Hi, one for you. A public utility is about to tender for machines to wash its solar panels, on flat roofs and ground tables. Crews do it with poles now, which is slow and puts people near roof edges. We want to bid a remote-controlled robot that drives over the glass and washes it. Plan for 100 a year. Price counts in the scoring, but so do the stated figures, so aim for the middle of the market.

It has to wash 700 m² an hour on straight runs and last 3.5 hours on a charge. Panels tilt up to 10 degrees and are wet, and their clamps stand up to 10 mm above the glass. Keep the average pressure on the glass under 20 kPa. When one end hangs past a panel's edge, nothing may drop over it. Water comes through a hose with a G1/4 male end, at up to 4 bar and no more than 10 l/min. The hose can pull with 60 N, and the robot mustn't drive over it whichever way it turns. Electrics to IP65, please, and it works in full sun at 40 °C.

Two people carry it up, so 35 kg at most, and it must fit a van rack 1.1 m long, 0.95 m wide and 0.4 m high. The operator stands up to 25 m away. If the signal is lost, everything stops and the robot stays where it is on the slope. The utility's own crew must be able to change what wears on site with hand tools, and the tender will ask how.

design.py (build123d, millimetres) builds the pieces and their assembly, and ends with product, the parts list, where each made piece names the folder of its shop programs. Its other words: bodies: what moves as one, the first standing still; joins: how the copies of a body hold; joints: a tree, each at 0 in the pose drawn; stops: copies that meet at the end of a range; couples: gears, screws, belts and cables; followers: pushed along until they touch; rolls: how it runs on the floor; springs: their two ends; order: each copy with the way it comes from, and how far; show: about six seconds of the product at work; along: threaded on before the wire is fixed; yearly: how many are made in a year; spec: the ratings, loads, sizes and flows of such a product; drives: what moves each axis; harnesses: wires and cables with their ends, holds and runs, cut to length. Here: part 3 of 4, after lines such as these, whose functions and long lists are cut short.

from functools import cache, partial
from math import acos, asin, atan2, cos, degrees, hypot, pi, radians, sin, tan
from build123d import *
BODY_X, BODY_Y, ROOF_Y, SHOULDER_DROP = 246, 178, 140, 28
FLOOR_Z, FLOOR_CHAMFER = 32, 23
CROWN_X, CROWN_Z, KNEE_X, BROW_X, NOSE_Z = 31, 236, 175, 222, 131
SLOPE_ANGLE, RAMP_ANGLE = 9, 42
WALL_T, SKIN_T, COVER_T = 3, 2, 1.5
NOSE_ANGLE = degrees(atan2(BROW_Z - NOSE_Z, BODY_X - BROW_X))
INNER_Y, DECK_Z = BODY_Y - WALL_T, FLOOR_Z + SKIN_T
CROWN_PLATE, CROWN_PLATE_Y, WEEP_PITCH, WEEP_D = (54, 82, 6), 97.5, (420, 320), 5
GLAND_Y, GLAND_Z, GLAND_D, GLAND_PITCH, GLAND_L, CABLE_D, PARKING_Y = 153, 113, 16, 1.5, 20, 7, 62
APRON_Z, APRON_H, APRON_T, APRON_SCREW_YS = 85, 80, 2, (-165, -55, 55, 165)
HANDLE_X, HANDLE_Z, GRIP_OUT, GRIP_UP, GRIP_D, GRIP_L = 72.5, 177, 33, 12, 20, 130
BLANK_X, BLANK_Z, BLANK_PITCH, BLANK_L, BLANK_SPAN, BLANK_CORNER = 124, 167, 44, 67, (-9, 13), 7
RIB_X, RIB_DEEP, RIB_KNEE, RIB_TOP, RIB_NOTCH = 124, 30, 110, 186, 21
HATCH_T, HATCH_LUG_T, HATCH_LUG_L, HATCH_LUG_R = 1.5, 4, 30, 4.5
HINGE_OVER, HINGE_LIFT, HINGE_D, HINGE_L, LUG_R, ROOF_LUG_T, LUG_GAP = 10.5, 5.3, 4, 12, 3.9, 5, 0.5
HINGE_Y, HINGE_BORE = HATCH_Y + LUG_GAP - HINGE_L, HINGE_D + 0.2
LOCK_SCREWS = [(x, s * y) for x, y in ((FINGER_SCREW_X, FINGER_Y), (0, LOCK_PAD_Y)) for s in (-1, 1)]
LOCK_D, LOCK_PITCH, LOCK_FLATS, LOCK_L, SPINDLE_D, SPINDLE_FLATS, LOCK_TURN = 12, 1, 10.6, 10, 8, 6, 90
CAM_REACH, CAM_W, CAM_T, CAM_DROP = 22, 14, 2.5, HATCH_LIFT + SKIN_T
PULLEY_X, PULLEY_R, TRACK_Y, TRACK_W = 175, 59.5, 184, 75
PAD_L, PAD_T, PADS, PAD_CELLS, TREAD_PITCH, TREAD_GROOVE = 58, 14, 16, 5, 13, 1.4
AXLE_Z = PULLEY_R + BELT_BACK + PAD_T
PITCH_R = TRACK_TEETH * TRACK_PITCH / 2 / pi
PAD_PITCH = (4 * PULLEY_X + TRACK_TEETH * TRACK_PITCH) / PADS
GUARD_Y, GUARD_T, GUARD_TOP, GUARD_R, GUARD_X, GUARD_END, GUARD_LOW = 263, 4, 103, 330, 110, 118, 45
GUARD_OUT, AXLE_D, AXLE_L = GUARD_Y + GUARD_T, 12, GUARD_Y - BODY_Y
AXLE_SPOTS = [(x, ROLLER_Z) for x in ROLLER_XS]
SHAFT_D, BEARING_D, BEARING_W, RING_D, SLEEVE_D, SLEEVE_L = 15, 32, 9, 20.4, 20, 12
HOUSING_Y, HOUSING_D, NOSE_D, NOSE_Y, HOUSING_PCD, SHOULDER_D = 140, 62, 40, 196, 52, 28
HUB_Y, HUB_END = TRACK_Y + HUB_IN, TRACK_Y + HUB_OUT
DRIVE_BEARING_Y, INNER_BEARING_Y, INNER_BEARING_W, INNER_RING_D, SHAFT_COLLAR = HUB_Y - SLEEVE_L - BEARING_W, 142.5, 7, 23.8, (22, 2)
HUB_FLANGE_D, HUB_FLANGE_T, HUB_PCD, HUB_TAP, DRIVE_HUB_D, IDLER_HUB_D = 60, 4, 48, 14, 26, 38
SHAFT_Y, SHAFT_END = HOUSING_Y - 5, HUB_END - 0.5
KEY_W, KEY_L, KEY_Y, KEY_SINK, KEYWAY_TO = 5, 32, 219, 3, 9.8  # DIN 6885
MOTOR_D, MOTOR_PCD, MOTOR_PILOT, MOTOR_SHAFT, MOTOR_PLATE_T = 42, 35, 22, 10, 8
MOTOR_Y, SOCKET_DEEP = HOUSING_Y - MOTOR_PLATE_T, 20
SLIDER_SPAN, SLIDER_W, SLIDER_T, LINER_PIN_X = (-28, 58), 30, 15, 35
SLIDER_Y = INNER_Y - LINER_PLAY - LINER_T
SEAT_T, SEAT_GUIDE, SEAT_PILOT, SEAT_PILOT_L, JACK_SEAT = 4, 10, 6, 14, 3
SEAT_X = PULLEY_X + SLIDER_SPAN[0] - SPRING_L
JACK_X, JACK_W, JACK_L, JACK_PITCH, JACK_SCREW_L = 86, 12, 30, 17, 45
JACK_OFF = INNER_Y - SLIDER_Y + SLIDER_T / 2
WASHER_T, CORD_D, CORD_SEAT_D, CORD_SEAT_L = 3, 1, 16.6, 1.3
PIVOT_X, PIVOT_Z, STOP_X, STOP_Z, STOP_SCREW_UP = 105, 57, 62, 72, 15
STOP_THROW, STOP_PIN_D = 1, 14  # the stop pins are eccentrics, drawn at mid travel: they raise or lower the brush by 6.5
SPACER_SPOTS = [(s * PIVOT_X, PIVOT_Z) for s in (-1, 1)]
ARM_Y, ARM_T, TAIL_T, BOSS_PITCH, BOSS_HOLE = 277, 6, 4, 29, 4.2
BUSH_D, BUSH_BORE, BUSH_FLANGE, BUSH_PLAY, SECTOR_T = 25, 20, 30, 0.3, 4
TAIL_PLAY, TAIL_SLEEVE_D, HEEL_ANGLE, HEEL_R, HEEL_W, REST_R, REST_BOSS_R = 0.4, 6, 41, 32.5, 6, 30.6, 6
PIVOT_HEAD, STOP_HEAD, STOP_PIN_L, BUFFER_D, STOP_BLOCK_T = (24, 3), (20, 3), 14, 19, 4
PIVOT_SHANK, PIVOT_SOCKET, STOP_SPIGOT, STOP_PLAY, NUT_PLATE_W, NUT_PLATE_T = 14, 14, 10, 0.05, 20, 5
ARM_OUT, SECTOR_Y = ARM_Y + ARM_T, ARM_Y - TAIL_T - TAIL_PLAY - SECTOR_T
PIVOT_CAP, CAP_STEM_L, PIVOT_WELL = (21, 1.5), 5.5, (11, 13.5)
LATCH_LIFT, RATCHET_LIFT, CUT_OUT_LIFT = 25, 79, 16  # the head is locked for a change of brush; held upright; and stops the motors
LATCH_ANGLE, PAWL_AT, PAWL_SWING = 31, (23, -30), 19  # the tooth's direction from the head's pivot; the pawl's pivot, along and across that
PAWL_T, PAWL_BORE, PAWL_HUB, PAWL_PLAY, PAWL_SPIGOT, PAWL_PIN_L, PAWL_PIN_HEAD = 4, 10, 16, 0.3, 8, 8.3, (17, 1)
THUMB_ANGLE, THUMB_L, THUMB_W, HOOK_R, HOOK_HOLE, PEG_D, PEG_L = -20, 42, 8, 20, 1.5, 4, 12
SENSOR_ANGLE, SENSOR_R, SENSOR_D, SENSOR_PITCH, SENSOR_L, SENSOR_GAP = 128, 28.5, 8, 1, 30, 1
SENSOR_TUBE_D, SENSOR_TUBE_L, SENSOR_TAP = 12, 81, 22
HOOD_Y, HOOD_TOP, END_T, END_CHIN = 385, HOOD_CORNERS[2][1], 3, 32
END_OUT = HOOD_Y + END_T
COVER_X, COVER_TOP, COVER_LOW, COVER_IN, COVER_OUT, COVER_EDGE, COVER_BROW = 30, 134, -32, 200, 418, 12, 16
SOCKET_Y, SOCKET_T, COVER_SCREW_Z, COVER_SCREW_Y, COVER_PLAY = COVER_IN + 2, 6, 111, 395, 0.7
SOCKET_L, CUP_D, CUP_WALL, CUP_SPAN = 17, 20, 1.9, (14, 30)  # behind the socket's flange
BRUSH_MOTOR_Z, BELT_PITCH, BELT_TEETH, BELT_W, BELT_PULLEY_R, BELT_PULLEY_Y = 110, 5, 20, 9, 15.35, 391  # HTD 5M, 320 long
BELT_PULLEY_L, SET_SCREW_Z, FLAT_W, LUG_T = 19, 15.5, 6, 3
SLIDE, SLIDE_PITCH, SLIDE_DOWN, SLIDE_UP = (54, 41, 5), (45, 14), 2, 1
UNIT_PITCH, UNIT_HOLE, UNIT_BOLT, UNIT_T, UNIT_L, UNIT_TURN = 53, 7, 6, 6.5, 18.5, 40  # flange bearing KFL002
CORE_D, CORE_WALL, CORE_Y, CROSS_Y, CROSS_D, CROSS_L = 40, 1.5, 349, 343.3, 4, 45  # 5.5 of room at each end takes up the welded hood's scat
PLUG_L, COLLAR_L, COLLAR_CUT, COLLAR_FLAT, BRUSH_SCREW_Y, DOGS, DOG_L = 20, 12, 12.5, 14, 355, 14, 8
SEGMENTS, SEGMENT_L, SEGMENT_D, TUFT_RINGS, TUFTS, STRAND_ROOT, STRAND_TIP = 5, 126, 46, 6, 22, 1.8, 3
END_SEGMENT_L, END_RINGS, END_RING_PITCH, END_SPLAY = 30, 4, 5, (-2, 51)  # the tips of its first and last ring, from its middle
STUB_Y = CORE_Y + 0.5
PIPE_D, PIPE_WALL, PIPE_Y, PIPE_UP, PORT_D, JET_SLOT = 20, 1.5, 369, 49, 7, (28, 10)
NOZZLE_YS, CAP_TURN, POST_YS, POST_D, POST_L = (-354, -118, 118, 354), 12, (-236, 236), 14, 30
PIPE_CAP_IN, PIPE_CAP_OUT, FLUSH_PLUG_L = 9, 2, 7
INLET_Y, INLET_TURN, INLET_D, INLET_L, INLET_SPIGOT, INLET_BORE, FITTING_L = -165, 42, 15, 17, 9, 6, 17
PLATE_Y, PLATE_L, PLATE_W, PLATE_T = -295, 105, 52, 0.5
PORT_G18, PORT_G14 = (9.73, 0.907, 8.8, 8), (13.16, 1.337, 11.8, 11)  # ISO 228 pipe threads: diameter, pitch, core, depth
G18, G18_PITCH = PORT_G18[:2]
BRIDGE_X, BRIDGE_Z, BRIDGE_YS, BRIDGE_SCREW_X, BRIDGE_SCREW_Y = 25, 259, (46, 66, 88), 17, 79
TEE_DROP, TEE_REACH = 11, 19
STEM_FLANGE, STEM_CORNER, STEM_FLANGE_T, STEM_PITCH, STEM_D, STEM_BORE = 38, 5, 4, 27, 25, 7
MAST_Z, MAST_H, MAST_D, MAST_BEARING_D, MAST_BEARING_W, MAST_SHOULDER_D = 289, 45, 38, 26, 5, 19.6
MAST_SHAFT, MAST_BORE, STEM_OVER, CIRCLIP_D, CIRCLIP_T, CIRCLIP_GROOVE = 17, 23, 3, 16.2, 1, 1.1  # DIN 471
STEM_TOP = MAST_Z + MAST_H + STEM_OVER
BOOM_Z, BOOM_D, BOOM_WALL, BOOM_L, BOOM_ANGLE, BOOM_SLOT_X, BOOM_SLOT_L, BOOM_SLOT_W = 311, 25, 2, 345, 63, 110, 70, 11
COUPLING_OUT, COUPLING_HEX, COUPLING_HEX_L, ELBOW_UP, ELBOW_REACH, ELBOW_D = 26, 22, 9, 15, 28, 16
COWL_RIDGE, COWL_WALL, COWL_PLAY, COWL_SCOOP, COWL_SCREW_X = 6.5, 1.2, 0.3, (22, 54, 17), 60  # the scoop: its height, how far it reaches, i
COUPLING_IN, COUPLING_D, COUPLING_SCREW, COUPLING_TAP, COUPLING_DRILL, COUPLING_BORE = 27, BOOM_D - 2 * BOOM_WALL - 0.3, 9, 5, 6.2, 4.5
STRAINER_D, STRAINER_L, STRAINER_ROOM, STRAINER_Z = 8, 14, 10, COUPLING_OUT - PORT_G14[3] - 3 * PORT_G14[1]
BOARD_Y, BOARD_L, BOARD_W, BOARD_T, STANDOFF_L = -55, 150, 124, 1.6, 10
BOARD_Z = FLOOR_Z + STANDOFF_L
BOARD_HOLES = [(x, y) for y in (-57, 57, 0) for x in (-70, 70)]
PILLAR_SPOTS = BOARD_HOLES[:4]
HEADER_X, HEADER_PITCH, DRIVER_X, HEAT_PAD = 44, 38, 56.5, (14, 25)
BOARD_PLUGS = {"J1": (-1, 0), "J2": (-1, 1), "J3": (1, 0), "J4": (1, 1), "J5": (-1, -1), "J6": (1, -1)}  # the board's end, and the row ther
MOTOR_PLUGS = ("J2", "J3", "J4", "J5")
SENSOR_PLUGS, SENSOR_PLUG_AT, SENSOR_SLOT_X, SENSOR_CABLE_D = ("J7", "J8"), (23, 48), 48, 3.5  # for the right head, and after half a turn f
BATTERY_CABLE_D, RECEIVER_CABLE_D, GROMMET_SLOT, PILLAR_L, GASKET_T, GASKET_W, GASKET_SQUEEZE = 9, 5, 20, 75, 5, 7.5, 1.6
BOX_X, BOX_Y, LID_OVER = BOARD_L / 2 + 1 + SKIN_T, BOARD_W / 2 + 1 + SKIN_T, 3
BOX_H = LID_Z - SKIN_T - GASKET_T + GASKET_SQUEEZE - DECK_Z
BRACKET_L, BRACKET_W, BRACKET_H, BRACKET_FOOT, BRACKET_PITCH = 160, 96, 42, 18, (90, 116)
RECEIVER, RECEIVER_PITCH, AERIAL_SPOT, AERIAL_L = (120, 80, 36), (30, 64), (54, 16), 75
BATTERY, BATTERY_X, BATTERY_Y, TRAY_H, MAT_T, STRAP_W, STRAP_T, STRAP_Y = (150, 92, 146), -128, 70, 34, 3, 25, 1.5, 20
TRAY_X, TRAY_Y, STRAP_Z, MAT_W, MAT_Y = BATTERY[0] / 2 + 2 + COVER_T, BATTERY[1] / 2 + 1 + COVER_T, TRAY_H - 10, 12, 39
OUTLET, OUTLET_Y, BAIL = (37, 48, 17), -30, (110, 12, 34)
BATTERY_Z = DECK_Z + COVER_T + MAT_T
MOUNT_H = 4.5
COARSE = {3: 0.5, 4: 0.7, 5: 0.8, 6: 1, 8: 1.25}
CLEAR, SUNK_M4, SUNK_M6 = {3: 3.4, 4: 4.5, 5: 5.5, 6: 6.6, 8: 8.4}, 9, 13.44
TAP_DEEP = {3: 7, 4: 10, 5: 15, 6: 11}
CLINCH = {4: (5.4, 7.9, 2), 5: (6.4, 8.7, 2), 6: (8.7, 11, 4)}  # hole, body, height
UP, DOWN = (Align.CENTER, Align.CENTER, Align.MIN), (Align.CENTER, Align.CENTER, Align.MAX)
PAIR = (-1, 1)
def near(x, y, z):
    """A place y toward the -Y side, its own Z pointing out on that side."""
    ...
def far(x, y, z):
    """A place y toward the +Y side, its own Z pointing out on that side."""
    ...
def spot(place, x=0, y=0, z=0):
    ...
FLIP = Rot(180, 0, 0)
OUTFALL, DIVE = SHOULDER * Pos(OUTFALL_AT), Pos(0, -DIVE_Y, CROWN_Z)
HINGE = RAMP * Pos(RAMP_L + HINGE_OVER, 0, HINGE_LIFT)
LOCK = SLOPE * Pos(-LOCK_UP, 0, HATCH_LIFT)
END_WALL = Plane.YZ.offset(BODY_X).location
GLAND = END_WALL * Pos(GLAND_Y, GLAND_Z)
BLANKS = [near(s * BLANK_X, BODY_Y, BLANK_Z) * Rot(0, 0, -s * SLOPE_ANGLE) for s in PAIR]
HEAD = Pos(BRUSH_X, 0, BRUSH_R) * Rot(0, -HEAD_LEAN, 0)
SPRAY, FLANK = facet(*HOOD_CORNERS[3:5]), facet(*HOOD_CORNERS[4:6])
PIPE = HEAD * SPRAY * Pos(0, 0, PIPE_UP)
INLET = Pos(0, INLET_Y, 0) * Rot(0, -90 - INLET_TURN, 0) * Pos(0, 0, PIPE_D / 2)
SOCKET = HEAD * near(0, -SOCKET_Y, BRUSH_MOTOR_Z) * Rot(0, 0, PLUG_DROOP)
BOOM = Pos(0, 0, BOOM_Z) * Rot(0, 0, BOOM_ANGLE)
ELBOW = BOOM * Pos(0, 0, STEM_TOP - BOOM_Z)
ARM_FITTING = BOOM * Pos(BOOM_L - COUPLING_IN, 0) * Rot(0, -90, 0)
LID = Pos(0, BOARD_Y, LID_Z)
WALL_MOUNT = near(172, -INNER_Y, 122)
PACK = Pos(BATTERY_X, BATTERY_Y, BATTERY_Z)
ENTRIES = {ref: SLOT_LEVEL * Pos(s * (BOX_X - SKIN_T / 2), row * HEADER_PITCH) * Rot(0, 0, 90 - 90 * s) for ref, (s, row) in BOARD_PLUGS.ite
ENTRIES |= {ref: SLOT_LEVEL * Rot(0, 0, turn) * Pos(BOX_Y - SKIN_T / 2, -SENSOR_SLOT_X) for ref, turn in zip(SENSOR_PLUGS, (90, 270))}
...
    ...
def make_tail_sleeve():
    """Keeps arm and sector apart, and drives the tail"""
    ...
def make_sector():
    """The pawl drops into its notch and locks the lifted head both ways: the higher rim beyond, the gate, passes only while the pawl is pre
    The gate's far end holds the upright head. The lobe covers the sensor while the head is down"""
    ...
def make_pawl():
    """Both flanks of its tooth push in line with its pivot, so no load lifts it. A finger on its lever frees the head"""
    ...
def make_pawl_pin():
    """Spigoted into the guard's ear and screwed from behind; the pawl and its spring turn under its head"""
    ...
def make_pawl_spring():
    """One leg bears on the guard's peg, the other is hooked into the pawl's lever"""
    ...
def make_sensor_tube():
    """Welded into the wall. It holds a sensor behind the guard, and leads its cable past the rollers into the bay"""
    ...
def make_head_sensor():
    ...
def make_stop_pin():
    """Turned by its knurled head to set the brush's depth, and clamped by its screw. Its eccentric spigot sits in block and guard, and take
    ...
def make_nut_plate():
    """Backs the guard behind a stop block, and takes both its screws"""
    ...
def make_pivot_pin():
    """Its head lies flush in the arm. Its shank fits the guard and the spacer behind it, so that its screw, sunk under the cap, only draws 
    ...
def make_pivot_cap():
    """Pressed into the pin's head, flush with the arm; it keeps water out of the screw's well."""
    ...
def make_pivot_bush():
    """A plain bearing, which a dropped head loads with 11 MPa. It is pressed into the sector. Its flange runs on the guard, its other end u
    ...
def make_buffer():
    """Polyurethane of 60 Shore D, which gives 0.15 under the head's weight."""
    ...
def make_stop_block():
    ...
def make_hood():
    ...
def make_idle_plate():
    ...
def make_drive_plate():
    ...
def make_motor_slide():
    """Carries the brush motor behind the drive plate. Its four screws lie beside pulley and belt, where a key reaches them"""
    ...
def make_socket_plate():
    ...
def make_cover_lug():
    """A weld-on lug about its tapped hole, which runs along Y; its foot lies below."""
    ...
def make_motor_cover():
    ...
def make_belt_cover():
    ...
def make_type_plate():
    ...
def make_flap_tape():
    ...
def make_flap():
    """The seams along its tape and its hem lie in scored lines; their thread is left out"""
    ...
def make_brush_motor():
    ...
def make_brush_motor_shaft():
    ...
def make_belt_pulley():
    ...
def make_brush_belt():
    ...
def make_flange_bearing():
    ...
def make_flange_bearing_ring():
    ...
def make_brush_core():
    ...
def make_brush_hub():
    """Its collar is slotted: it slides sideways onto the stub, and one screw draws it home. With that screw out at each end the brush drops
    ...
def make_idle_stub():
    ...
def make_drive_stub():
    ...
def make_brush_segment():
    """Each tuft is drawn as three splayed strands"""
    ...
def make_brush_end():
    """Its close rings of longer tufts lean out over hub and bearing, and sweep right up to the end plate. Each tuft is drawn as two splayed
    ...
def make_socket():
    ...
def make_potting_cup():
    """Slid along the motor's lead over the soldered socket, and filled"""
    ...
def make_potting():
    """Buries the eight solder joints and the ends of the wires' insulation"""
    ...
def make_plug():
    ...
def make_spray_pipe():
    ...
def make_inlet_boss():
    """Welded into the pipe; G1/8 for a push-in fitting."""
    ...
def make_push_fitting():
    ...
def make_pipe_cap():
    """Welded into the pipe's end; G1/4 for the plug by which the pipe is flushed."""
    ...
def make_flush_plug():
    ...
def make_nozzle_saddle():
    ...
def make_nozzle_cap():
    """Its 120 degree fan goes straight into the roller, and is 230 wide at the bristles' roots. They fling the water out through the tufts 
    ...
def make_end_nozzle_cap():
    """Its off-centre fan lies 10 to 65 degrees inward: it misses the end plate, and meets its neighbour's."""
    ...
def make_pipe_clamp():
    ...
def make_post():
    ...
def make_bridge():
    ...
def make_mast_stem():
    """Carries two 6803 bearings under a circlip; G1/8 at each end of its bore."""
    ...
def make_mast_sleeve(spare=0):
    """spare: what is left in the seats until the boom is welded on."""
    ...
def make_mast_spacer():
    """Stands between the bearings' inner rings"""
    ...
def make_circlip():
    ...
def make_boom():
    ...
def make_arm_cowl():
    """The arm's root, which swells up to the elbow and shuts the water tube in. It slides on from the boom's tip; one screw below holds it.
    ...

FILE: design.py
def coupling_blank():
    floor = STRAINER_Z - STRAINER_L - 1
    with BuildPart() as part:
        revolve(half_section([*port(PORT_G18, COUPLING_BORE, -COUPLING_IN, 1)[::-1], (COUPLING_D, -COUPLING_IN, 1), (COUPLING_D, 0), (BOOM_D, 0), (BOOM_D, COUPLING_HEX_L + 1, 1),
                              (19, COUPLING_HEX_L + 1), (19, COUPLING_OUT, 1), *port(PORT_G14, STRAINER_ROOM, COUPLING_OUT), (STRAINER_ROOM, floor),
                              (COUPLING_BORE, floor - 0.3 * (STRAINER_ROOM - COUPLING_BORE))]), Axis.Z)
    return part.part


def make_coupling():
    """G1/4 for the hose outside, with the strainer behind it; G1/8 for a push-in fitting inside the boom."""
    with BuildPart() as part:
        add(with_hexagon(coupling_blank(), COUPLING_HEX, COUPLING_HEX_L + 1, COUPLING_HEX_L))
        with Locations(Pos(COUPLING_D / 2, 0, -COUPLING_SCREW) * Rot(0, 90, 0)):
            Cylinder(4 / 2, COUPLING_TAP, align=DOWN, mode=Mode.SUBTRACT)
            Cylinder((4 - COARSE[4]) / 2, COUPLING_DRILL, align=DOWN, mode=Mode.SUBTRACT)
    return part.part


def make_strainer():
    """Keeps what would block a 0.9 tip out of the whole circuit, and pulls out once the hose is off. Its mesh is drawn as slits"""
    rim, bore = PORT_G14[2] + 0.2, STRAINER_D - 1
    with BuildPart() as part:
        revolve(half_section([(0, -STRAINER_L), (STRAINER_D, -STRAINER_L), (STRAINER_D, 0), (rim, 0), (rim, 2), (bore, 2), (bore, 0.5 - STRAINER_L), (0, 0.5 - STRAINER_L)]), Axis.Z)
        with Locations((0, 0, -STRAINER_L / 2)), PolarLocations(STRAINER_D / 2, 24):
            Box(2, 0.3, STRAINER_L - 2, mode=Mode.SUBTRACT)
    return part.part


def make_tee():
    with BuildPart() as part:
        Cylinder(G18 / 2, 6, align=UP)
        Cylinder(12 / 2, TEE_DROP, align=DOWN)
        with Locations(Pos(0, 0, -TEE_DROP) * Rot(90, 0, 0)):
            Cylinder(14 / 2, 2 * TEE_REACH)
            Hole(6 / 2)
        with Locations((0, 0, -TEE_DROP)):
            Cylinder(5.5 / 2, TEE_DROP + 6, align=UP, mode=Mode.SUBTRACT)
    return part.part


def make_swivel_base():
    with BuildPart() as part:
        with BuildSketch():
            RegularPolygon(8.9, 6)
        extrude(amount=6)
        Cylinder(G18 / 2, 6, align=DOWN)
        revolve(half_section([(0, 1), (12.06, 1), (12.06, 4), (8.06, 4), (8.06, 6), (0, 6)]), Axis.Z, mode=Mode.SUBTRACT)
        Hole(5.5 / 2)
    return part.part

def make_swivel_elbow():
    foot = 6.2
    with BuildPart() as part:
        revolve(half_section([(0, 1.03), (12, 1.03), (12, 3.97), (8, 3.97), (8, foot), (0, foot)]), Axis.Z)
        for d, start, mode in ((ELBOW_D, foot, Mode.ADD), (6, 0, Mode.SUBTRACT)):
            with BuildLine(Plane.XZ):
                FilletPolyline((0, start), (0, ELBOW_UP), (ELBOW_REACH, ELBOW_UP), radius=ELBOW_D / 2 + 0.5)
            with BuildSketch(Plane.XY.offset(start)):
                Circle(d / 2)
            sweep(mode=mode)
    return part.part


# Bay

def make_control_board():
    with BuildPart() as part:
        with BuildSketch():
            Rectangle(BOARD_L, BOARD_W)
            with Locations(*BOARD_HOLES):
                Circle(3.2 / 2, mode=Mode.SUBTRACT)
        extrude(amount=BOARD_T)
    return part.part


def make_board_wall():
    """Two of these, welded to the floor and to each other, box the control board in. The cables lie in open slots, and lift out with their plugs"""
    corner = [(BOX_X, BOX_Y, z) for z in (0, BOX_H)]
    side = corner + [(0, BOX_Y, z) for z in (BOX_H, 0)]
    with BuildPart() as part:
        add(folded([across(corner), *[mirrored(side, y=s) for s in PAIR]], SKIN_T, (0, 0, 0)))
        with Locations((BOX_X, 0, BOX_H)), GridLocations(0, HEADER_PITCH, 1, 3):
            Box(4 * SKIN_T, GROMMET_SLOT, GROMMET_SLOT, align=DOWN, mode=Mode.SUBTRACT)
        with Locations((SENSOR_SLOT_X, BOX_Y, BOX_H)):
            Box(GROMMET_SLOT, 4 * SKIN_T, GROMMET_SLOT, align=DOWN, mode=Mode.SUBTRACT)
    return part.part


def make_board_cover():
    """A flat lid that no cable passes; its gasket shuts on the walls and on the grommets"""
    with BuildPart() as part:
        with BuildSketch():
            RectangleRounded(2 * (BOX_X + LID_OVER), 2 * (BOX_Y + LID_OVER), 7)
            with Locations(*PILLAR_SPOTS):
                Circle(CLEAR[3] / 2, mode=Mode.SUBTRACT)
            with GridLocations(*BRACKET_PITCH, 2, 2):
                Circle(4 / 2, mode=Mode.SUBTRACT)  # clinch studs M4
        extrude(amount=-SKIN_T)
    return part.part


def make_cover_gasket():
    with BuildPart() as part:
        with BuildSketch():
            RectangleRounded(2 * (BOX_X + LID_OVER), 2 * (BOX_Y + LID_OVER), 7)
            RectangleRounded(2 * (BOX_X + LID_OVER - GASKET_W), 2 * (BOX_Y + LID_OVER - GASKET_W), 2, mode=Mode.SUBTRACT)
        extrude(amount=GASKET_T)
    return part.part


def make_heat_pad():
    """Leads a motor driver's heat into the floor; 8.3 thick, as the board presses it down"""
    with BuildPart() as part:
        Box(*HEAT_PAD, BOARD_Z - DECK_Z + 0.3, align=UP)
    return part.part


def make_standoff():
    with BuildPart() as part:
        revolve(half_section([(0, 0), (4.2, 0), (4.2, STANDOFF_L), (3, STANDOFF_L), (3, 2), (0, 2)]), Axis.Z)
    return part.part


def make_pillar():
    with BuildPart() as part:
        add(hexagon(5.5, PILLAR_L))
        Cylinder(3 / 2, 6, align=DOWN)
        with Locations((0, 0, PILLAR_L)):
            tapped(3)
    return part.part


def make_bracket():
    """Stands on the board cover and carries the receiver, whose aerial rises through a window; its feet are cut back for the cover's screws."""
    top, foot, toe = [(BRACKET_L / 2, BRACKET_W / 2 + y, z) for y, z in ((0, BRACKET_H), (0, COVER_T), (BRACKET_FOOT, COVER_T))]
    with BuildPart() as part:
        add(folded([across(lengthwise([top])), *[mirrored(lengthwise(f), y=s) for f in ([top, foot], [foot, toe]) for s in PAIR]], COVER_T, (0, 0, -BRACKET_H)))
        with BuildSketch():
            with GridLocations(92, 0, 2, 1):
                RectangleRounded(44, 48, 7)
            with GridLocations(BRACKET_L, BRACKET_W + 2 * BRACKET_FOOT, 2, 2):
                RectangleRounded(36, 28, 3)
            with GridLocations(*RECEIVER_PITCH, 2, 2):
                Circle(CLEAR[4] / 2)
            with GridLocations(*BRACKET_PITCH, 2, 2):
                Circle(5 / 2)
        extrude(amount=BRACKET_H, mode=Mode.SUBTRACT)
    return part.part


def make_receiver():
    with BuildPart() as part:
        with BuildSketch():
            RectangleRounded(*RECEIVER[:2], 6)
        extrude(amount=-RECEIVER[2])
        with GridLocations(56, 12, 2, 5):
            Box(24, 2, 1.5, align=DOWN, mode=Mode.SUBTRACT)
        with Locations(AERIAL_SPOT):
            Cylinder(7 / 2, AERIAL_L, align=UP)  # its tip stands in the slot between roof and hatch, which only the sponge seal fills
        with GridLocations(*RECEIVER_PITCH, 2, 2):
            tapped(4)
    return part.part


def make_battery_tray():
    wall = [(TRAY_X, TRAY_Y, z) for z in (0, TRAY_H)]
    with BuildPart() as part:
        add(folded([across(lengthwise(wall[:1])), *[mirrored(across(wall), x=s) for s in PAIR], *[mirrored(lengthwise(wall), y=s) for s in PAIR]], COVER_T, (0, 0, TRAY_H)))
        with BuildSketch(Plane.YZ):
            with Locations((STRAP_Y, STRAP_Z - 2)):
                SlotOverall(STRAP_W + 5, 4)
        extrude(amount=TRAY_X, both=True, mode=Mode.SUBTRACT)
        with Locations((-PULLEY_X - BATTERY_X, -TRAY_Y, AXLE_Z - DECK_Z)):
            Box(MOTOR_D + 2, 4 * COVER_T, MOTOR_D + 4, mode=Mode.SUBTRACT)  # the track motor is drawn back through here
    return part.part


def make_battery_mat():
    with BuildPart() as part:
        with BuildSketch():
            RectangleRounded(BATTERY[0] - 2, MAT_W, 4)
        extrude(amount=MAT_T)
    return part.part


def make_battery():
    """A cased pack of 42 cells 21700, which lie across it in seven staggered rows of six. It stands under the left hatch and lifts straight out; handle, SB50 socket, gauge, main switch and main fuse are on top."""
    with BuildPart() as part:
        Box(*BATTERY, align=UP)
        fillet(part.edges().filter_by(Axis.Z), 4)
        with BuildSketch(Plane.XZ):
            with Locations((0, BATTERY[2])):
                RectangleRounded(BAIL[0], 2 * BAIL[2], 14)
                RectangleRounded(BAIL[0] - 16, 2 * BAIL[2] - 16, 6, mode=Mode.SUBTRACT)
        extrude(amount=BAIL[1] / 2, both=True)
        for at, size in (((0, OUTLET_Y), OUTLET), ((46, -27), (44, 28, 3)), ((-32, -27), (15, 21, 5)), ((-58, -27), (16, 28, 9))):
            with Locations((*at, BATTERY[2])):
                Box(*size, align=UP)
    return part.part


def make_battery_strap():
    """A loop under the pack, out through the tray's slots and over the top."""
    inner, top = BATTERY[0] / 2, BATTERY_Z - DECK_Z + BATTERY[2]
    half = [(inner, COVER_T + STRAP_T), (inner, STRAP_Z), (TRAY_X, STRAP_Z), (TRAY_X, top)]
    with BuildPart() as part:
        with BuildSketch(Plane.XZ):
            held = add(outline(half + [(-x, z) for x, z in half[::-1]]))
            offset(amount=STRAP_T)
            add(held, mode=Mode.SUBTRACT)
        extrude(amount=STRAP_W / 2, both=True)
    return part.part


def make_tie_mount():
    with BuildPart() as part:
        Box(19, 19, 1.5, align=UP)
        Box(9, 6, MOUNT_H, align=UP)
        with Locations((0, 0, 1.5)):
            Box(5, 6, 1.8, align=UP, mode=Mode.SUBTRACT)
    return part.part


# Standard parts

def screw(d, length, head, socket):
    """head: the (diameter, z) corners of the head from the shank outward; socket: across its flats."""
    with BuildPart() as part:
        revolve(half_section([(0, -length), (d, -length, 0.12 * d), *head, (0, head[-1][1])]), Axis.Z)
        with BuildSketch(Plane.XY.offset(head[-1][1])):
            RegularPolygon(socket / 2, 6, major_radius=False)
        extrude(amount=-0.4 * d, mode=Mode.SUBTRACT)
    return part.part


@cache
def button_screw(d, length):
    across_head, socket = {3: (5.7, 2), 4: (7.6, 2.5), 5: (9.5, 3), 6: (10.5, 4)}[d]
    return screw(d, length, [(d, 0), (across_head, 0), (across_head, 0.08 * d), (0.9 * across_head, 0.22 * d), (0.45 * across_head, 0.55 * d)], socket)


@cache
def cap_screw(d, length):
    return screw(d, length, [(d, 0), (1.5 * d + 1, 0), (1.5 * d + 1, d, 0.1 * d)], {4: 3, 6: 5, 8: 6}[d])


@cache
def sunk_screw(d, length):
    return screw(d, length, [(d, -0.62 * d), (2.24 * d, 0)], {4: 2.5, 6: 4}[d])


@cache
def set_screw(length, d=4):
    return screw(d, length, [(d, 0)], d / 2)


def hexagon(flats, high):
    with BuildPart() as part:
        with BuildSketch():
            RegularPolygon(flats / 2, 6, major_radius=False)
        extrude(amount=high)
    return part.part


@cache
def lock_nut(d):
    with BuildPart() as part:
        add(hexagon(*{6: (10, 5.2), 8: (13, 4)}[d]))
        Hole(d / 2)
    return part.part


@cache
def nut(d):
    flats, high, collar = {3: (5.5, 2.4, 4), 4: (7, 3.2, 5), 6: (10, 5.2, 7), 12: (18, 6, 6), 16: (24, 8, 8)}[d]
    with BuildPart() as part:
        add(hexagon(flats, high))
        Cylinder(0.44 * flats, collar, align=UP)
        Hole(d / 2)
    return part.part


@cache
def clinch_nut(d):
    hole, body, high = CLINCH[d]
    with BuildPart() as part:
        revolve(half_section([(d, -0.9), (hole, -0.9), (hole, 0), (body, 0), (body, high), (d, high)]), Axis.Z)
    return part.part


@cache
def stud(d, length):
    with BuildPart() as part:
        revolve(half_section([(0, 0), (d, 0), (d, length, 0.12 * d), (0, length)]), Axis.Z)
    return part.part


@cache
def dowel(d, length):
    with BuildPart() as part:
        revolve(half_section([(0, 0), (d, 0, 0.1 * d), (d, length, 0.1 * d), (0, length)]), Axis.Z)
    return part.part


def both(*places):
    """The places, and the same after half a turn about the mast."""
    return [Rot(0, 0, turn) * place for turn in (0, 180) for place in places]


def around(place, d, count, start=0):
    return [place * Rot(0, 0, start + 360 * k / count) * Pos(d / 2, 0) for k in range(count)]


def grid(place, x, y):
    return [place * Pos(i * x / 2, j * y / 2) for i in PAIR for j in PAIR]


def on_head(x, y, z):
    """At both ends of a brush head, the idle end first."""
    return [HEAD * near(x, y, z), HEAD * far(x, y, z)]


if __name__ == "__main__":
    piece = cache(lambda make: make())
    drive, idler = (lambda y: near(-PULLEY_X, y, AXLE_Z)), (lambda y: near(PULLEY_X, y, AXLE_Z))
    pivots = lambda y: [side(PIVOT_X, y, PIVOT_Z) for side in (near, far)]
    boss_screws = lambda y: both(*[side(p.X, y, p.Y) for side in (near, far) for p in BOSS_SPOTS])
    stops = lambda y, up=0: [near(s * STOP_X, y, STOP_Z + up) for s in PAIR]
    eccentrics = both(*[at * Rot(0, 0, turn) * Pos(-STOP_THROW, 0) for at, turn in zip(stops(GUARD_OUT + STOP_BLOCK_T), (180, 0))])
    latch = lambda y, at: both(far(at.X, y, at.Y))
    coupling = BOOM * Pos(BOOM_L, 0) * Rot(0, 90, 0)
    jack = lambda x: near(x, INNER_Y - JACK_OFF, AXLE_Z)
    tray = Pos(BATTERY_X, BATTERY_Y, DECK_Z)
    bay, mast, bridge_top = Pos(0, BOARD_Y, DECK_Z), Pos(0, 0, MAST_Z), Pos(0, 0, BRIDGE_Z)
    mast_bearings = [mast, mast * Pos(0, 0, MAST_H - MAST_BEARING_W)]
    bridge_screws = grid(Pos(0, 0, CROWN_Z), 2 * BRIDGE_SCREW_X, 2 * BRIDGE_SCREW_Y)
    pads = [near(0, TRACK_Y, AXLE_Z) * round_belt(PULLEY_X + (k - 2) * PAD_PITCH, PITCH_R, PULLEY_X) for k in range(PADS)]
    units = [place * Rot(0, 0, turn) * FLIP for place, turn in zip(on_head(0, HOOD_Y, 0), (0, -UNIT_TURN))]
    unit_rings = [place * Rot(0, 0, turn) * FLIP for place, turn in zip(on_head(0, HOOD_Y, 0), (-90, 90))]
    brush_ends = lambda y: [place * Rot(0, 0, turn) for place, turn in zip(on_head(0, y, 0), (-90, 90))]
    slide = HEAD * far(0, HOOD_Y - SLIDE[2], BRUSH_MOTOR_Z)
    brush_motor = slide * Rot(0, 0, -90)
    belt_pulleys = [brush_motor * Pos(0, 0, BELT_PULLEY_Y - HOOD_Y + SLIDE[2]), brush_ends(BELT_PULLEY_Y)[1]]
    assembly = Compound(children=[
        Location() * make_floor_pan(),  # Floor pan-1
        Location() * make_roof(),  # Roof-1
        *[at * piece(make_crown_plate) for at in both(Pos(0, CROWN_PLATE_Y, CROWN_Z - SKIN_T - CROWN_PLATE[2]))],  # Crown plate
        *[at * piece(make_side_wall) for at in both(Location())],  # Side wall
        *[at * piece(make_wall_rib) for at in both(*[near(s * RIB_X, INNER_Y, 0) * Rot(0, 90, 0) for s in PAIR])],  # Wall rib
        *[at * piece(make_blanking_plate) for at in both(*BLANKS)],  # Blanking plate
        *[at * Pos(s * BLANK_PITCH / 2, 0, SKIN_T) * button_screw(5, 8) for at in both(*BLANKS) for s in PAIR],  # Blanking screw
        *[at * Pos(s * BLANK_PITCH / 2, 0, -WALL_T) * FLIP * clinch_nut(5) for at in both(*BLANKS) for s in PAIR],  # Blanking nut
        *[at * piece(make_handle) for at in both(near(0, BODY_Y, HANDLE_Z))],  # Handle
        *[at * button_screw(6, 12) for at in both(*[near(s * HANDLE_X, BODY_Y + 5, HANDLE_Z) for s in PAIR])],  # Handle screw
        *[at * FLIP * clinch_nut(6) for at in both(*[near(s * HANDLE_X, INNER_Y, HANDLE_Z) for s in PAIR])],  # Handle nut
        *[at * piece(make_apron) for at in both(END_WALL * Pos(0, APRON_Z))],  # Apron
        *[at * Pos(y, APRON_Z, APRON_T) * button_screw(4, 8) for at in both(END_WALL) for y in APRON_SCREW_YS],  # Apron screw
        *[at * Pos(y, APRON_Z, -SKIN_T) * FLIP * clinch_nut(4) for at in both(END_WALL) for y in APRON_SCREW_YS],  # Apron nut
        *[at * Pos(0, 0, -SKIN_T) * FLIP * piece(make_gland) for at in both(GLAND)],  # Gland
        *[at * piece(make_gland_nut) for at in both(GLAND)],  # Gland nut
        *[at * Pos(PARKING_Y, GLAND_Z) * piece(make_clip) for at in both(END_WALL)],  # Parking clip
        *[at * piece(make_roof_grommet) for at in both(DIVE)],  # Roof grommet
        *[at * piece(make_wall_grommet) for at in both(OUTFALL)],  # Wall grommet

        *[at * piece(make_hatch) for at in both(Location())],  # Hatch
        *[at * piece(make_hatch_seal) for at in both(Location())],  # Hatch seal
        *[at * Pos(0, s * (HINGE_Y - ROOF_LUG_T / 2)) * Rot(0, NOSE_ANGLE - RAMP_ANGLE, 0) * piece(make_roof_lug) for at in both(HINGE) for s in PAIR],  # Roof lug
        *[at * Pos(0, s * (HINGE_Y + LUG_GAP + HATCH_LUG_T / 2)) * piece(make_hatch_lug) for at in both(HINGE) for s in PAIR],  # Hatch lug
        *[at * side(0, HINGE_Y, 0) * piece(make_hinge_screw) for at in both(HINGE) for side in (near, far)],  # Hinge screw
        *[at * piece(make_latch_plate) for at in both(LOCK)],  # Latch plate
        *[at * Pos(x, y, COVER_T) * button_screw(3, 8) for at in both(LOCK) for x, y in LOCK_SCREWS],  # Latch plate screw
        *[at * Pos(x, y, -HATCH_T) * FLIP * nut(3) for at in both(LOCK) for x, y in LOCK_SCREWS],  # Latch plate nut
        *[at * piece(make_latch_body) for at in both(LOCK)],  # Latch body
        *[at * piece(make_latch_wing) for at in both(LOCK)],  # Latch wing
        *[at * Pos(0, 0, -HATCH_T) * FLIP * nut(LOCK_D) for at in both(LOCK)],  # Latch nut
        *[at * Pos(0, 0, -CAM_DROP) * piece(make_latch_cam) for at in both(LOCK)],  # Latch cam
        *[at * Pos(0, 0, -CAM_DROP - CAM_T) * FLIP * button_screw(4, 8) for at in both(LOCK)],  # Cam screw

        *[at * piece(make_drive_housing) for at in both(drive(HOUSING_Y))],  # Drive housing
        *[at * button_screw(5, 45) for at in both(*around(drive(BODY_Y), HOUSING_PCD, 4, 45))],  # Housing screw
        *[at * ring(BEARING_D, RING_D + 0.1, BEARING_W) for at in both(drive(DRIVE_BEARING_Y))],  # Drive bearing
        *[at * ring(RING_D, SHAFT_D, BEARING_W) for at in both(drive(DRIVE_BEARING_Y))],  # Drive bearing ring
        *[at * ring(BEARING_D, INNER_RING_D + 0.1, INNER_BEARING_W) for at in both(drive(INNER_BEARING_Y))],  # Inner bearing
        *[at * ring(INNER_RING_D, SLEEVE_D, INNER_BEARING_W) for at in both(drive(INNER_BEARING_Y))],  # Inner bearing ring
        *[at * ring(BEARING_D, SLEEVE_D, 7) for at in both(drive(NOSE_Y - 7.5))],  # Lip seal
        *[at * piece(make_drive_shaft) for at in both(drive(SHAFT_Y))],  # Drive shaft
        *[at * piece(make_drive_sleeve) for at in both(drive(DRIVE_BEARING_Y + BEARING_W))],  # Drive sleeve
        *[at * piece(make_shaft_ring) for at in both(drive(DRIVE_BEARING_Y + BEARING_W + CORD_SEAT_L / 2))],  # Shaft O-ring
        *[at * piece(make_key) for at in both(drive(KEY_Y))],  # Key
        *[at * piece(make_drive_hub) for at in both(drive(HUB_Y))],  # Drive hub
        *[at * piece(make_drive_pulley) for at in both(drive(TRACK_Y))],  # Drive pulley
        *[at * piece(make_drive_washer) for at in both(drive(HUB_END))],  # Drive washer
        *[at * button_screw(6, 12) for at in both(drive(HUB_END + WASHER_T))],  # Drive screw
        *[at * piece(make_motor_plate) for at in both(drive(MOTOR_Y))],  # Motor plate
        *[at * sunk_screw(4, 16) for at in both(*around(drive(HOUSING_Y), MOTOR_PCD, 4, 45))],  # Track motor screw
        *[at * piece(make_track_motor) for at in both(drive(MOTOR_Y))],  # Track motor
        *[at * piece(make_track_motor_shaft) for at in both(drive(MOTOR_Y))],  # Track motor shaft
        *[at * piece(make_idler_axle) for at in both(idler(BODY_Y))],  # Idler axle
        *[at * piece(make_axle_liner) for at in both(idler(BODY_Y))],  # Axle liner
        *[at * piece(make_slider) for at in both(idler(SLIDER_Y - SLIDER_T))],  # Slider
        *[at * piece(make_slider_liner) for at in both(idler(SLIDER_Y))],  # Slider liner
        *[at * Pos(LINER_PIN_X, 0) * dowel(PEG_D, PEG_L) for at in both(idler(SLIDER_Y + 1 - PEG_L))],  # Liner pin
        *[at * Rot(0, 90, 0) * piece(make_track_spring) for at in both(jack(SEAT_X))],  # Track spring
        *[at * Rot(0, 90, 0) * piece(make_spring_seat) for at in both(jack(SEAT_X))],  # Spring seat
        *[at * piece(make_jack_block) for at in both(jack(JACK_X))],  # Jack block
        *[at * Pos(0, s * JACK_PITCH / 2) * button_screw(4, 12) for at in both(near(JACK_X, BODY_Y, AXLE_Z)) for s in PAIR],  # Jack block screw
        *[at * Rot(0, -90, 0) * set_screw(JACK_SCREW_L, 6) for at in both(jack(SEAT_X - SEAT_T + JACK_SEAT - JACK_SCREW_L))],  # Jack screw
        *[at * Rot(0, -90, 0) * lock_nut(6) for at in both(jack(JACK_X - JACK_W / 2))],  # Jack nut
        *[at * ring(BEARING_D, RING_D + 0.1, BEARING_W) for at in both(idler(HUB_END - BEARING_W), idler(HUB_Y))],  # Idler bearing
        *[at * ring(RING_D, SHAFT_D, BEARING_W) for at in both(idler(HUB_END - BEARING_W), idler(HUB_Y))],  # Idler bearing ring
        *[at * piece(make_idler_sleeve) for at in both(idler(HUB_Y + BEARING_W))],  # Idler sleeve
        *[at * piece(make_idler_hub) for at in both(idler(HUB_Y))],  # Idler hub
        *[at * piece(make_idler_pulley) for at in both(idler(TRACK_Y))],  # Idler pulley
        *[at * FLIP * sunk_screw(4, 16) for hub in both(drive(HUB_Y), idler(HUB_Y)) for at in around(hub, HUB_PCD, 4)],  # Hub screw
        *[at * piece(make_idler_washer) for at in both(idler(HUB_END))],  # Idler washer
        *[at * cap_screw(8, 90) for at in both(idler(HUB_END + WASHER_T))],  # Idler screw
        *[at * piece(make_track_belt) for at in both(near(0, TRACK_Y, AXLE_Z))],  # Track belt
        *[at * piece(make_track_pad) for at in both(*pads[:5], *pads[8:13])],  # Track pad
        *[at * piece(make_bent_pad) for at in both(*pads[5:8], *pads[13:])],  # Bent pad
        *[at * piece(make_road_roller) for at in both(*[near(x, BODY_Y + AXLE_L / 2, z) for x, z in AXLE_SPOTS])],  # Road roller
        *[at * piece(make_roller_axle) for at in both(*[near(x, BODY_Y, z) for x, z in AXLE_SPOTS])],  # Roller axle
        *[at * piece(make_guard_spacer) for at in both(*[near(x, BODY_Y, z) for x, z in SPACER_SPOTS])],  # Guard spacer
        *[at * stud(5, 15) for at in both(*[near(x, INNER_Y, z) for x, z in AXLE_SPOTS + SPACER_SPOTS])],  # Axle stud
        *[at * button_screw(5, 16) for at in both(*[near(x, GUARD_OUT, z) for x, z in AXLE_SPOTS])],  # Guard screw
        *[at * piece(make_guard_plate) for at in both(near(0, GUARD_Y, 0))],  # Guard plate
        *[at * piece(make_guard_top) for at in both(near(0, GUARD_Y, GUARD_TOP - GUARD_R))],  # Guard top
        *[at * piece(make_nut_plate) for at in both(*stops(GUARD_Y - NUT_PLATE_T))],  # Nut plate
        *[at * piece(make_stop_block) for at in both(*stops(GUARD_OUT))],  # Stop block
        *[at * button_screw(4, 12) for at in both(*stops(GUARD_OUT + STOP_BLOCK_T, STOP_SCREW_UP))],  # Stop block screw
        *[at * piece(make_stop_pin) for at in eccentrics],  # Stop pin
        *[at * piece(make_buffer) for at in eccentrics],  # Buffer
        *[at * sunk_screw(6, 30) for at in both(*stops(GUARD_OUT + STOP_BLOCK_T + STOP_PIN_L + STOP_HEAD[1]))],  # Stop screw
        *[at * PAWL * piece(make_pawl) for at in both(near(0, -GUARD_OUT - PAWL_PLAY - PAWL_T, 0))],  # Pawl
        *[at * piece(make_pawl_spring) for at in both(COIL)],  # Pawl spring
        *[at * piece(make_pawl_pin) for at in latch(GUARD_OUT, spot(PAWL))],  # Pawl pin
        *[at * ring(12, 4.3, 1) for at in latch(GUARD_Y - 1, spot(PAWL))],  # Pawl washer
        *[at * FLIP * button_screw(4, 12) for at in latch(GUARD_Y - 1, spot(PAWL))],  # Pawl screw
        *[at * dowel(PEG_D, PEG_L) for at in latch(GUARD_Y, PEG_SPOT)],  # Pawl peg
        *[at * dowel(PEG_D, PEG_L) for at in both(*[side(REST_SPOT.X, GUARD_Y, REST_SPOT.Y) for side in (near, far)])],  # Rest peg
        *[at * piece(make_sensor_tube) for at in latch(INNER_Y, SENSOR_SPOT)],  # Sensor tube
        *[at * piece(make_head_sensor) for at in latch(SECTOR_Y - SENSOR_GAP, SENSOR_SPOT)],  # Head sensor
        *[at * lock_nut(SENSOR_D) for at in latch(INNER_Y + SENSOR_TUBE_L, SENSOR_SPOT)],  # Sensor nut

        *[at * piece(make_pivot_pin) for at in both(*pivots(GUARD_OUT))],  # Pivot pin
        *[at * cap_screw(6, 30) for at in both(*pivots(ARM_OUT - PIVOT_WELL[1]))],  # Pivot screw
        *[at * piece(make_pivot_cap) for at in both(*pivots(ARM_OUT))],  # Pivot cap
        *[at * piece(make_pivot_bush) for at in both(*pivots(SECTOR_Y))],  # Pivot bush
        *[at * piece(make_arm) for at in both(near(0, ARM_Y, 0), near(0, -ARM_OUT, 0))],  # Arm
        *[at * piece(make_tail) for at in both(near(0, ARM_Y - TAIL_PLAY / 2 - TAIL_T, 0), near(0, TAIL_PLAY / 2 - ARM_Y, 0))],  # Tail
        *[at * piece(make_tail_sleeve) for at in boss_screws(SECTOR_Y + SECTOR_T)],  # Tail sleeve

        *[at * piece(make_sector) for at in both(near(0, SECTOR_Y, 0), near(0, -SECTOR_Y - SECTOR_T, 0))],  # Sector
        *[at * button_screw(4, 14) for at in boss_screws(ARM_OUT)],  # Tail screw
        *[at * piece(make_hood) for at in both(HEAD)],  # Hood
        *[at * piece(make_idle_plate) for at in both(HEAD * near(0, HOOD_Y, 0))],  # Idle plate
        *[at * piece(make_drive_plate) for at in both(HEAD * near(0, -END_OUT, 0))],  # Drive plate
        *[at * piece(make_socket_plate) for at in both(HEAD * near(0, -SOCKET_Y - SOCKET_T, 0))],  # Socket plate
        *[at * Pos(s * (COVER_X - COVER_T - LUG_T / 2), 0) * Rot(0, 0, 90) * piece(make_cover_lug) for at in both(HEAD * far(0, COVER_SCREW_Y, 0)) for s in PAIR],  # Cover lug
        *[at * piece(make_motor_cover) for at in both(HEAD)],  # Motor cover
        *[at * piece(make_belt_cover) for at in both(HEAD)],  # Belt cover
        *[at * Pos(s * COVER_X, y, z) * Rot(0, s * 90, 0) * button_screw(3, 6) for at in both(HEAD) for s in PAIR for y, z in ((SOCKET_Y + SOCKET_T / 2, COVER_SCREW_Z), (COVER_SCREW_Y, 0))],  # Cover screw
        *[at * piece(make_type_plate) for at in both(HEAD * Pos(0, PLATE_Y, HOOD_TOP))],  # Type plate
        *[at * piece(make_flap_tape) for at in both(HEAD * FLANK)],  # Flap tape
        *[at * piece(make_flap) for at in both(HEAD)],  # Flap
        *[at * piece(make_flange_bearing) for at in both(*units)],  # Flange bearing
        *[at * piece(make_flange_bearing_ring) for at in both(*unit_rings)],  # Flange bearing ring
        *[at * Pos(SHAFT_D / 2 + 4, 0, UNIT_L - 2.8) * Rot(0, 90, 0) * set_screw(4) for at in both(*unit_rings)],  # Bearing set screw
        *[hole * Pos(0, 0, -END_T) * FLIP * button_screw(UNIT_BOLT, 20) for at in both(*units) for hole in around(at, UNIT_PITCH, 2)],  # Bearing screw
        *[hole * Pos(0, 0, UNIT_T) * nut(UNIT_BOLT) for at in both(*units) for hole in around(at, UNIT_PITCH, 2)],  # Bearing nut
        *[at * piece(make_brush_core) for at in both(brush_ends(0)[1])],  # Brush core
        *[at * piece(make_brush_hub) for at in both(*brush_ends(CORE_Y - PLUG_L))],  # Brush hub
        *[at * Pos(0, 0, (k - SEGMENTS // 2) * SEGMENT_L) * Rot(0, 0, (k + 1) % 2 * 180 / DOGS) * piece(make_brush_segment) for at in both(brush_ends(0)[1]) for k in range(SEGMENTS)],  # Brush segment
        *[at * piece(make_brush_end) for at in both(*brush_ends((SEGMENTS * SEGMENT_L + END_SEGMENT_L) / 2))],  # Brush end
        *[at * piece(make_idle_stub) for at in both(brush_ends(STUB_Y)[0])],  # Idle stub
        *[at * piece(make_drive_stub) for at in both(brush_ends(STUB_Y)[1])],  # Drive stub
        *[at * Pos(-CROSS_L / 2, 0) * Rot(0, 90, 0) * ring(CROSS_D, CROSS_D - 1.6, CROSS_L) for at in both(*brush_ends(CROSS_Y))],  # Cross pin
        *[at * Pos(COLLAR_FLAT, 0) * Rot(0, 90, 0) * cap_screw(6, 20) for at in both(*brush_ends(BRUSH_SCREW_Y))],  # Brush screw
        *[at * piece(make_brush_motor) for at in both(brush_motor)],  # Brush motor
        *[at * piece(make_brush_motor_shaft) for at in both(brush_motor)],  # Brush motor shaft
        *[at * piece(make_motor_slide) for at in both(slide)],  # Motor slide
        *[at * Pos(0, 0, SLIDE[2]) * sunk_screw(4, 12) for at in both(*around(brush_motor, MOTOR_PCD, 4, 45))],  # Brush motor screw
        *[at * Pos(0, 0, SLIDE[2] + END_T) * button_screw(4, 8) for at in both(*grid(slide, *SLIDE_PITCH))],  # Slide screw
        *[at * piece(make_belt_pulley) for at in both(*belt_pulleys)],  # Belt pulley
        *[at * Rot(0, 0, turn) * Pos(MOTOR_SHAFT / 2 - flat + 6, 0, SET_SCREW_Z) * Rot(0, 90, 0) * set_screw(6) for at in both(*belt_pulleys) for turn, flat in ((0, 1), (90, 0))],  # Pulley set screw
        *[at * piece(make_brush_belt) for at in both(belt_pulleys[0] * Pos(-BRUSH_MOTOR_Z / 2, 0, 1.5))],  # Brush belt
        *[at * piece(make_socket) for at in both(SOCKET)],  # Socket
        *[at * Pos(0, 0, -SOCKET_T) * FLIP * nut(16) for at in both(SOCKET)],  # Socket nut
        *[at * FLIP * Pos(0, 0, CUP_SPAN[0]) * piece(make_potting_cup) for at in both(SOCKET)],  # Potting cup
        *[at * FLIP * Pos(0, 0, SOCKET_L) * piece(make_potting) for at in both(SOCKET)],  # Potting
        *[at * piece(make_plug) for at in both(SOCKET)],  # Plug

        *[at * piece(make_spray_pipe) for at in both(PIPE)],  # Spray pipe
        *[at * piece(make_inlet_boss) for at in both(PIPE * INLET)],  # Inlet boss
        *[at * piece(make_push_fitting) for at in both(PIPE * INLET * Pos(0, 0, INLET_L))],  # Push fitting
        *[at * side(0, PIPE_Y, 0) * piece(make_pipe_cap) for at in both(PIPE) for side in (near, far)],  # Pipe cap
        *[at * side(0, PIPE_Y + PIPE_CAP_OUT, 0) * piece(make_flush_plug) for at in both(PIPE) for side in (near, far)],  # Flush plug
        *[at * Pos(0, y) * piece(make_nozzle_saddle) for at in both(PIPE) for y in NOZZLE_YS],  # Nozzle saddle
        *[at * Pos(0, y) * Rot(0, 0, CAP_TURN) * piece(make_nozzle_cap) for at in both(PIPE) for y in NOZZLE_YS[1:3]],  # Nozzle cap
        *[at * Rot(0, 0, turn) * Pos(0, NOZZLE_YS[3]) * Rot(0, 0, CAP_TURN) * piece(make_end_nozzle_cap) for at in both(PIPE) for turn in (180, 0)],  # End nozzle cap
        *[at * Pos(0, y) * piece(make_pipe_clamp) for at in both(PIPE) for y in POST_YS],  # Pipe clamp
        *[at * Pos(20, y, 7.5) * button_screw(4, 12) for at in both(PIPE) for y in NOZZLE_YS + POST_YS],  # Band screw
        *[at * Pos(0, y) * piece(make_post) for at in both(HEAD * SPRAY) for y in POST_YS],  # Post
        *[at * Pos(0, y, -SKIN_T) * FLIP * button_screw(5, 12) for at in both(HEAD * SPRAY) for y in POST_YS],  # Post screw

        Location() * make_bridge(),  # Bridge-1
        *[at * Pos(0, 0, WALL_T) * cap_screw(4, 12) for at in bridge_screws],  # Bridge screw
        bridge_top * make_mast_stem(),  # Mast stem-1
        *[at * Pos(0, 0, STEM_FLANGE_T) * cap_screw(4, 10) for at in grid(bridge_top, STEM_PITCH, STEM_PITCH)],  # Stem screw
        *[at * Pos(0, 0, -WALL_T) * FLIP * clinch_nut(4) for at in grid(bridge_top, STEM_PITCH, STEM_PITCH)],  # Stem nut
        bridge_top * make_tee(),  # Tee-1
        *[at * ring(MAST_BEARING_D, 20, MAST_BEARING_W) for at in mast_bearings],  # Mast bearing
        *[at * ring(19.9, MAST_SHAFT, MAST_BEARING_W) for at in mast_bearings],  # Mast bearing ring
        mast * Pos(0, 0, MAST_BEARING_W) * make_mast_spacer(),  # Mast spacer-1
        mast * make_mast_sleeve(),  # Mast sleeve-1
        mast * Pos(0, 0, MAST_H + CIRCLIP_GROOVE - CIRCLIP_T) * make_circlip(),  # Circlip-1
        Pos(0, 0, STEM_TOP) * make_swivel_base(),  # Swivel base-1
        ELBOW * make_swivel_elbow(),  # Swivel elbow-1
        BOOM * make_boom(),  # Boom-1
        BOOM * make_arm_cowl(),  # Arm cowl-1
        BOOM * Pos(COWL_SCREW_X, 0, -BOOM_D / 2 - COWL_PLAY - COWL_WALL) * FLIP * button_screw(3, 6),  # Cowl screw-1
        coupling * make_coupling(),  # Coupling-1
        coupling * Pos(0, 0, STRAINER_Z) * make_strainer(),  # Strainer-1
        ARM_FITTING * piece(make_push_fitting),  # Arm fitting-1
        BOOM * Pos(BOOM_L - COUPLING_SCREW, 0, -BOOM_D / 2) * FLIP * button_screw(4, 6),  # Coupling screw-1

        Pos(0, BOARD_Y, BOARD_Z) * make_control_board(),  # Control board-1
        *[Pos(x, BOARD_Y + y, FLOOR_Z) * piece(make_standoff) for x, y in BOARD_HOLES],  # Standoff
        *[Pos(x, BOARD_Y + y, BOARD_Z + BOARD_T) * piece(make_pillar) for x, y in PILLAR_SPOTS],  # Pillar
        *[Pos(x, BOARD_Y + y, BOARD_Z + BOARD_T) * button_screw(3, 6) for x, y in BOARD_HOLES[4:]],  # Board screw
        *[bay * Pos(s * DRIVER_X, row * HEADER_PITCH) * piece(make_heat_pad) for s, row in map(BOARD_PLUGS.get, MOTOR_PLUGS)],  # Heat pad
        *[bay * at * piece(make_board_wall) for at in both(Location())],  # Board wall
        LID * Pos(0, 0, -SKIN_T - GASKET_T) * make_cover_gasket(),  # Cover gasket-1
        LID * make_board_cover(),  # Board cover-1
        *[LID * Pos(at) * ring(7, 3, 0.8) for at in PILLAR_SPOTS],  # Sealing washer
        *[LID * Pos(*at, 0.65) * button_screw(3, 8) for at in PILLAR_SPOTS],  # Board cover screw
        ENTRIES["J1"] * grommet(BATTERY_CABLE_D),  # Battery grommet-1
        *[ENTRIES[ref] * grommet(CABLE_D) for ref in MOTOR_PLUGS],  # Motor grommet
        ENTRIES["J6"] * grommet(RECEIVER_CABLE_D),  # Receiver grommet-1
        *[ENTRIES[ref] * grommet(SENSOR_CABLE_D) for ref in SENSOR_PLUGS],  # Sensor grommet
        LID * make_bracket(),  # Bracket-1
        *[at * Pos(0, 0, -SKIN_T) * stud(4, 10) for at in grid(LID, *BRACKET_PITCH)],  # Stud
        *[at * Pos(0, 0, COVER_T) * nut(4) for at in grid(LID, *BRACKET_PITCH)],  # Bracket nut
        LID * Pos(0, 0, BRACKET_H - COVER_T) * make_receiver(),  # Receiver-1
        *[at * Pos(0, 0, BRACKET_H) * button_screw(4, 8) for at in grid(LID, *RECEIVER_PITCH)],  # Receiver screw
        *[at * piece(make_tie_mount) for at in both(WALL_MOUNT)],  # Tie mount
        tray * make_battery_tray(),  # Battery tray-1
        *[tray * Pos(0, s * MAT_Y, COVER_T) * piece(make_battery_mat) for s in PAIR],  # Battery mat
        PACK * make_battery(),  # Battery-1
        tray * Pos(0, STRAP_Y) * make_battery_strap(),  # Battery strap-1
    ])


# The product. Side 0 is the near track with the right head and hatch; side 1 is the same after half a turn.

SIDES, TRACKS, HANDS = (0, 1), ("near", "far"), ("right", "left")
BOOM_ASIDE = [{"hose swivel": across_robot - BOOM_ANGLE} for across_robot in (-98, 82)]  # away from that side's brush motor and water tube
LATCH_OPEN, LATCHED_LIFT = round(PAWL_SWING - PAWL_RIDES, 1), LATCH_LIFT + 0.5  # the pawl on its peg; the head within the notch's play
TRACK_MOTOR = "brushless DC motor 42 mm, 24 V 60 W, 3000 rpm, IP65, with 60:1 gearhead, Hall sensors and power-off brake"
BRUSH_MOTOR = "brushless DC motor 42 mm, 24 V 60 W, 3000 rpm, IP65, with 12:1 planetary gearhead and Hall sensors"
TRACK = "solar cleaner track: corded PU timing belt T10-1080 x 75 with K6 guide and 16 hollow rubber pads, 40 Shore A"
WING_LATCH = "sealed quarter-turn latch M12 x 1 with wing knob, friction brake and detent"
SWIVEL = "rotary push-in elbow G1/8 for 8 mm tube"
SHEET, BAR, TUBE, STAINLESS, RUBBER = "aluminium 5052-H32", "aluminium 6061-T6", "aluminium 6063-T6", "stainless steel 304", "rubber EPDM"
SPRING_STEEL = "stainless spring steel 301"
ACETAL = "acetal (POM)"
WHITE, CREAM, GREY, DARK, STEEL, PALE = "#e9e7e1 paint", "#c9c6ba paint", "#70767b paint", "#2f353b paint", "stainless steel", "#d9dcd8 plastic"


def of(side, name, each=1):
    """The copies of a piece that belong to one side."""
    return [f"{name}-{side * each + k + 1}" for k in range(each)]


def guard_pegs(side):
    """A guard carries the first arm of its own side's head, and the second arm and the latch of the other."""
    return of(1 - side, "Pawl peg") + of(side, "Rest peg", 2)[:1] + of(1 - side, "Rest peg", 2)[1:]


def turned(side, vector):
    x, y, z = vector
    return [round(v, 4) + 0 for v in ((-x, -y, z) if side else (x, y, z))]


def made(material, finish, *names, **more):
    return {name: {"folder": name.lower().replace(" ", "_"), "material": material, "finish": finish, **more} for name in names}


def standard(size, *names, finish=STEEL, material=STAINLESS):
    return {name: {"bought": size, "finish": finish, "material": material} for name in names}


def bearing(size, *names):
    return standard(f"BEARING {size}", *names, *[f"{name} ring" for name in names], material="stainless steel 420")


def bought(what, material, finish, grams, *threads, **more):
    return {"bought": what, "material": material, "finish": finish, "grams": grams, **({"threads": list(threads)} if threads else {}), **more}


def thread(d, start, length, male=False, pitch=None):
    return {"male": male, "d": d, "pitch": pitch or COARSE[d], "from": list(start), "to": list(Vector(start) + Vector(0, 0, length))}


motor_threads = [thread(4, spot(at), -TAP_DEEP[4]) for at in around(Location(), MOTOR_PCD, 4, 45)]
band_thread = thread(4, (20, 0, 1), -8.5)
pieces = {
    **made(SHEET, WHITE, "Floor pan", "Roof", "Crown plate", "Side wall", "Roof lug", "Battery tray", "Board wall", "Bracket", "Arm", "Tail", "Hood", "Idle plate", "Drive plate",
           "Socket plate", "Cover lug", "Motor cover", "Belt cover", "Wall rib", "Blanking plate"),
    **made(BAR, WHITE, "Sensor tube"),
    **made(SHEET, GREY, "Hatch", "Hatch lug"),
    **made(SHEET, DARK, "Guard plate", "Guard top", "Bridge"),
    **made(SHEET, "aluminium", "Motor plate", "Motor slide", "Stop block", "Type plate", "Board cover"),
    **made(BAR, "aluminium", "Drive housing", "Drive hub", "Idler hub", "Idler sleeve", "Mast spacer", "Slider", "Jack block", "Brush hub", "Post", "Inlet boss", "Pipe cap", "Roller axle",
           "Guard spacer"),
    **made(BAR, CREAM, "Boom"),
    **made("PA12", CREAM, "Arm cowl"),
    **made(BAR, DARK, "Mast sleeve"),
    **made(TUBE, "aluminium", "Brush core", "Spray pipe"),
    **made(STAINLESS, STEEL, "Drive shaft", "Drive sleeve", "Idler axle", "Idle stub", "Drive stub", "Mast stem", "Coupling",
           "Stop pin", "Pivot pin", "Latch plate", "Drive washer", "Idler washer", "Spring seat", "Nut plate", "Sector", "Tail sleeve", "Pawl", "Pawl pin"),
    **made(SPRING_STEEL, STEEL, "Track spring", "Pawl spring"),
    **made("PVC", "grey plastic", "Potting cup"),
    **made(ACETAL, PALE, "Drive pulley", "Idler pulley", "Road roller", "Pivot bush", "Axle liner", "Slider liner"),
    **made(ACETAL, "#39424a plastic", "Pivot cap"),
    **made(RUBBER, "#e3d7bb rubber", "Flap", "Apron"),
    **made("TPU", "black rubber", "Buffer"),
    **made("foam", "black foam", "Battery mat", "Cover gasket"),
    **made("FR4", "green", "Control board"),
    **standard("ISO7380 M3x6", "Board screw", "Cover screw", "Cowl screw"),
    **standard("ISO7380 M3x8", "Latch plate screw", "Board cover screw"),
    **standard("ISO7380 M4x6", "Coupling screw"),
    **standard("ISO7380 M4x8", "Apron screw", "Slide screw", "Receiver screw", "Cam screw"),
    **standard("ISO7380 M4x12", "Jack block screw", "Stop block screw", "Pawl screw", "Band screw"),
    **standard("ISO7380 M4x14", "Tail screw"),
    **standard("ISO7380 M5x8", "Blanking screw"),
    **standard("ISO7380 M5x12", "Post screw"),
    **standard("ISO7380 M5x16", "Guard screw"),
    **standard("ISO7380 M5x45", "Housing screw"),
    **standard("ISO7380 M6x12", "Drive screw", "Handle screw"),
    **standard("ISO7380 M6x20", "Bearing screw"),
    **standard("ISO4762 M4x10", "Stem screw"),
    **standard("ISO4762 M4x12", "Bridge screw"),
    **standard("ISO4762 M6x20", "Brush screw"),
    **standard("ISO4762 M6x30", "Pivot screw"),
    **standard("ISO4762 M8x90", "Idler screw"),
    **standard("ISO10642 M4x12", "Brush motor screw"),
    **standard("ISO10642 M4x16", "Track motor screw", "Hub screw"),
    **standard("ISO10642 M6x30", "Stop screw", finish="blackened steel"),
    **standard("ISO2338 4x12", "Pawl peg", "Rest peg", "Liner pin"),
    **standard("ISO4026 M6x45", "Jack screw"),
    **standard("ISO4032 M6", "Jack nut"),
    **standard("ISO4026 M4x4", "Bearing set screw"),
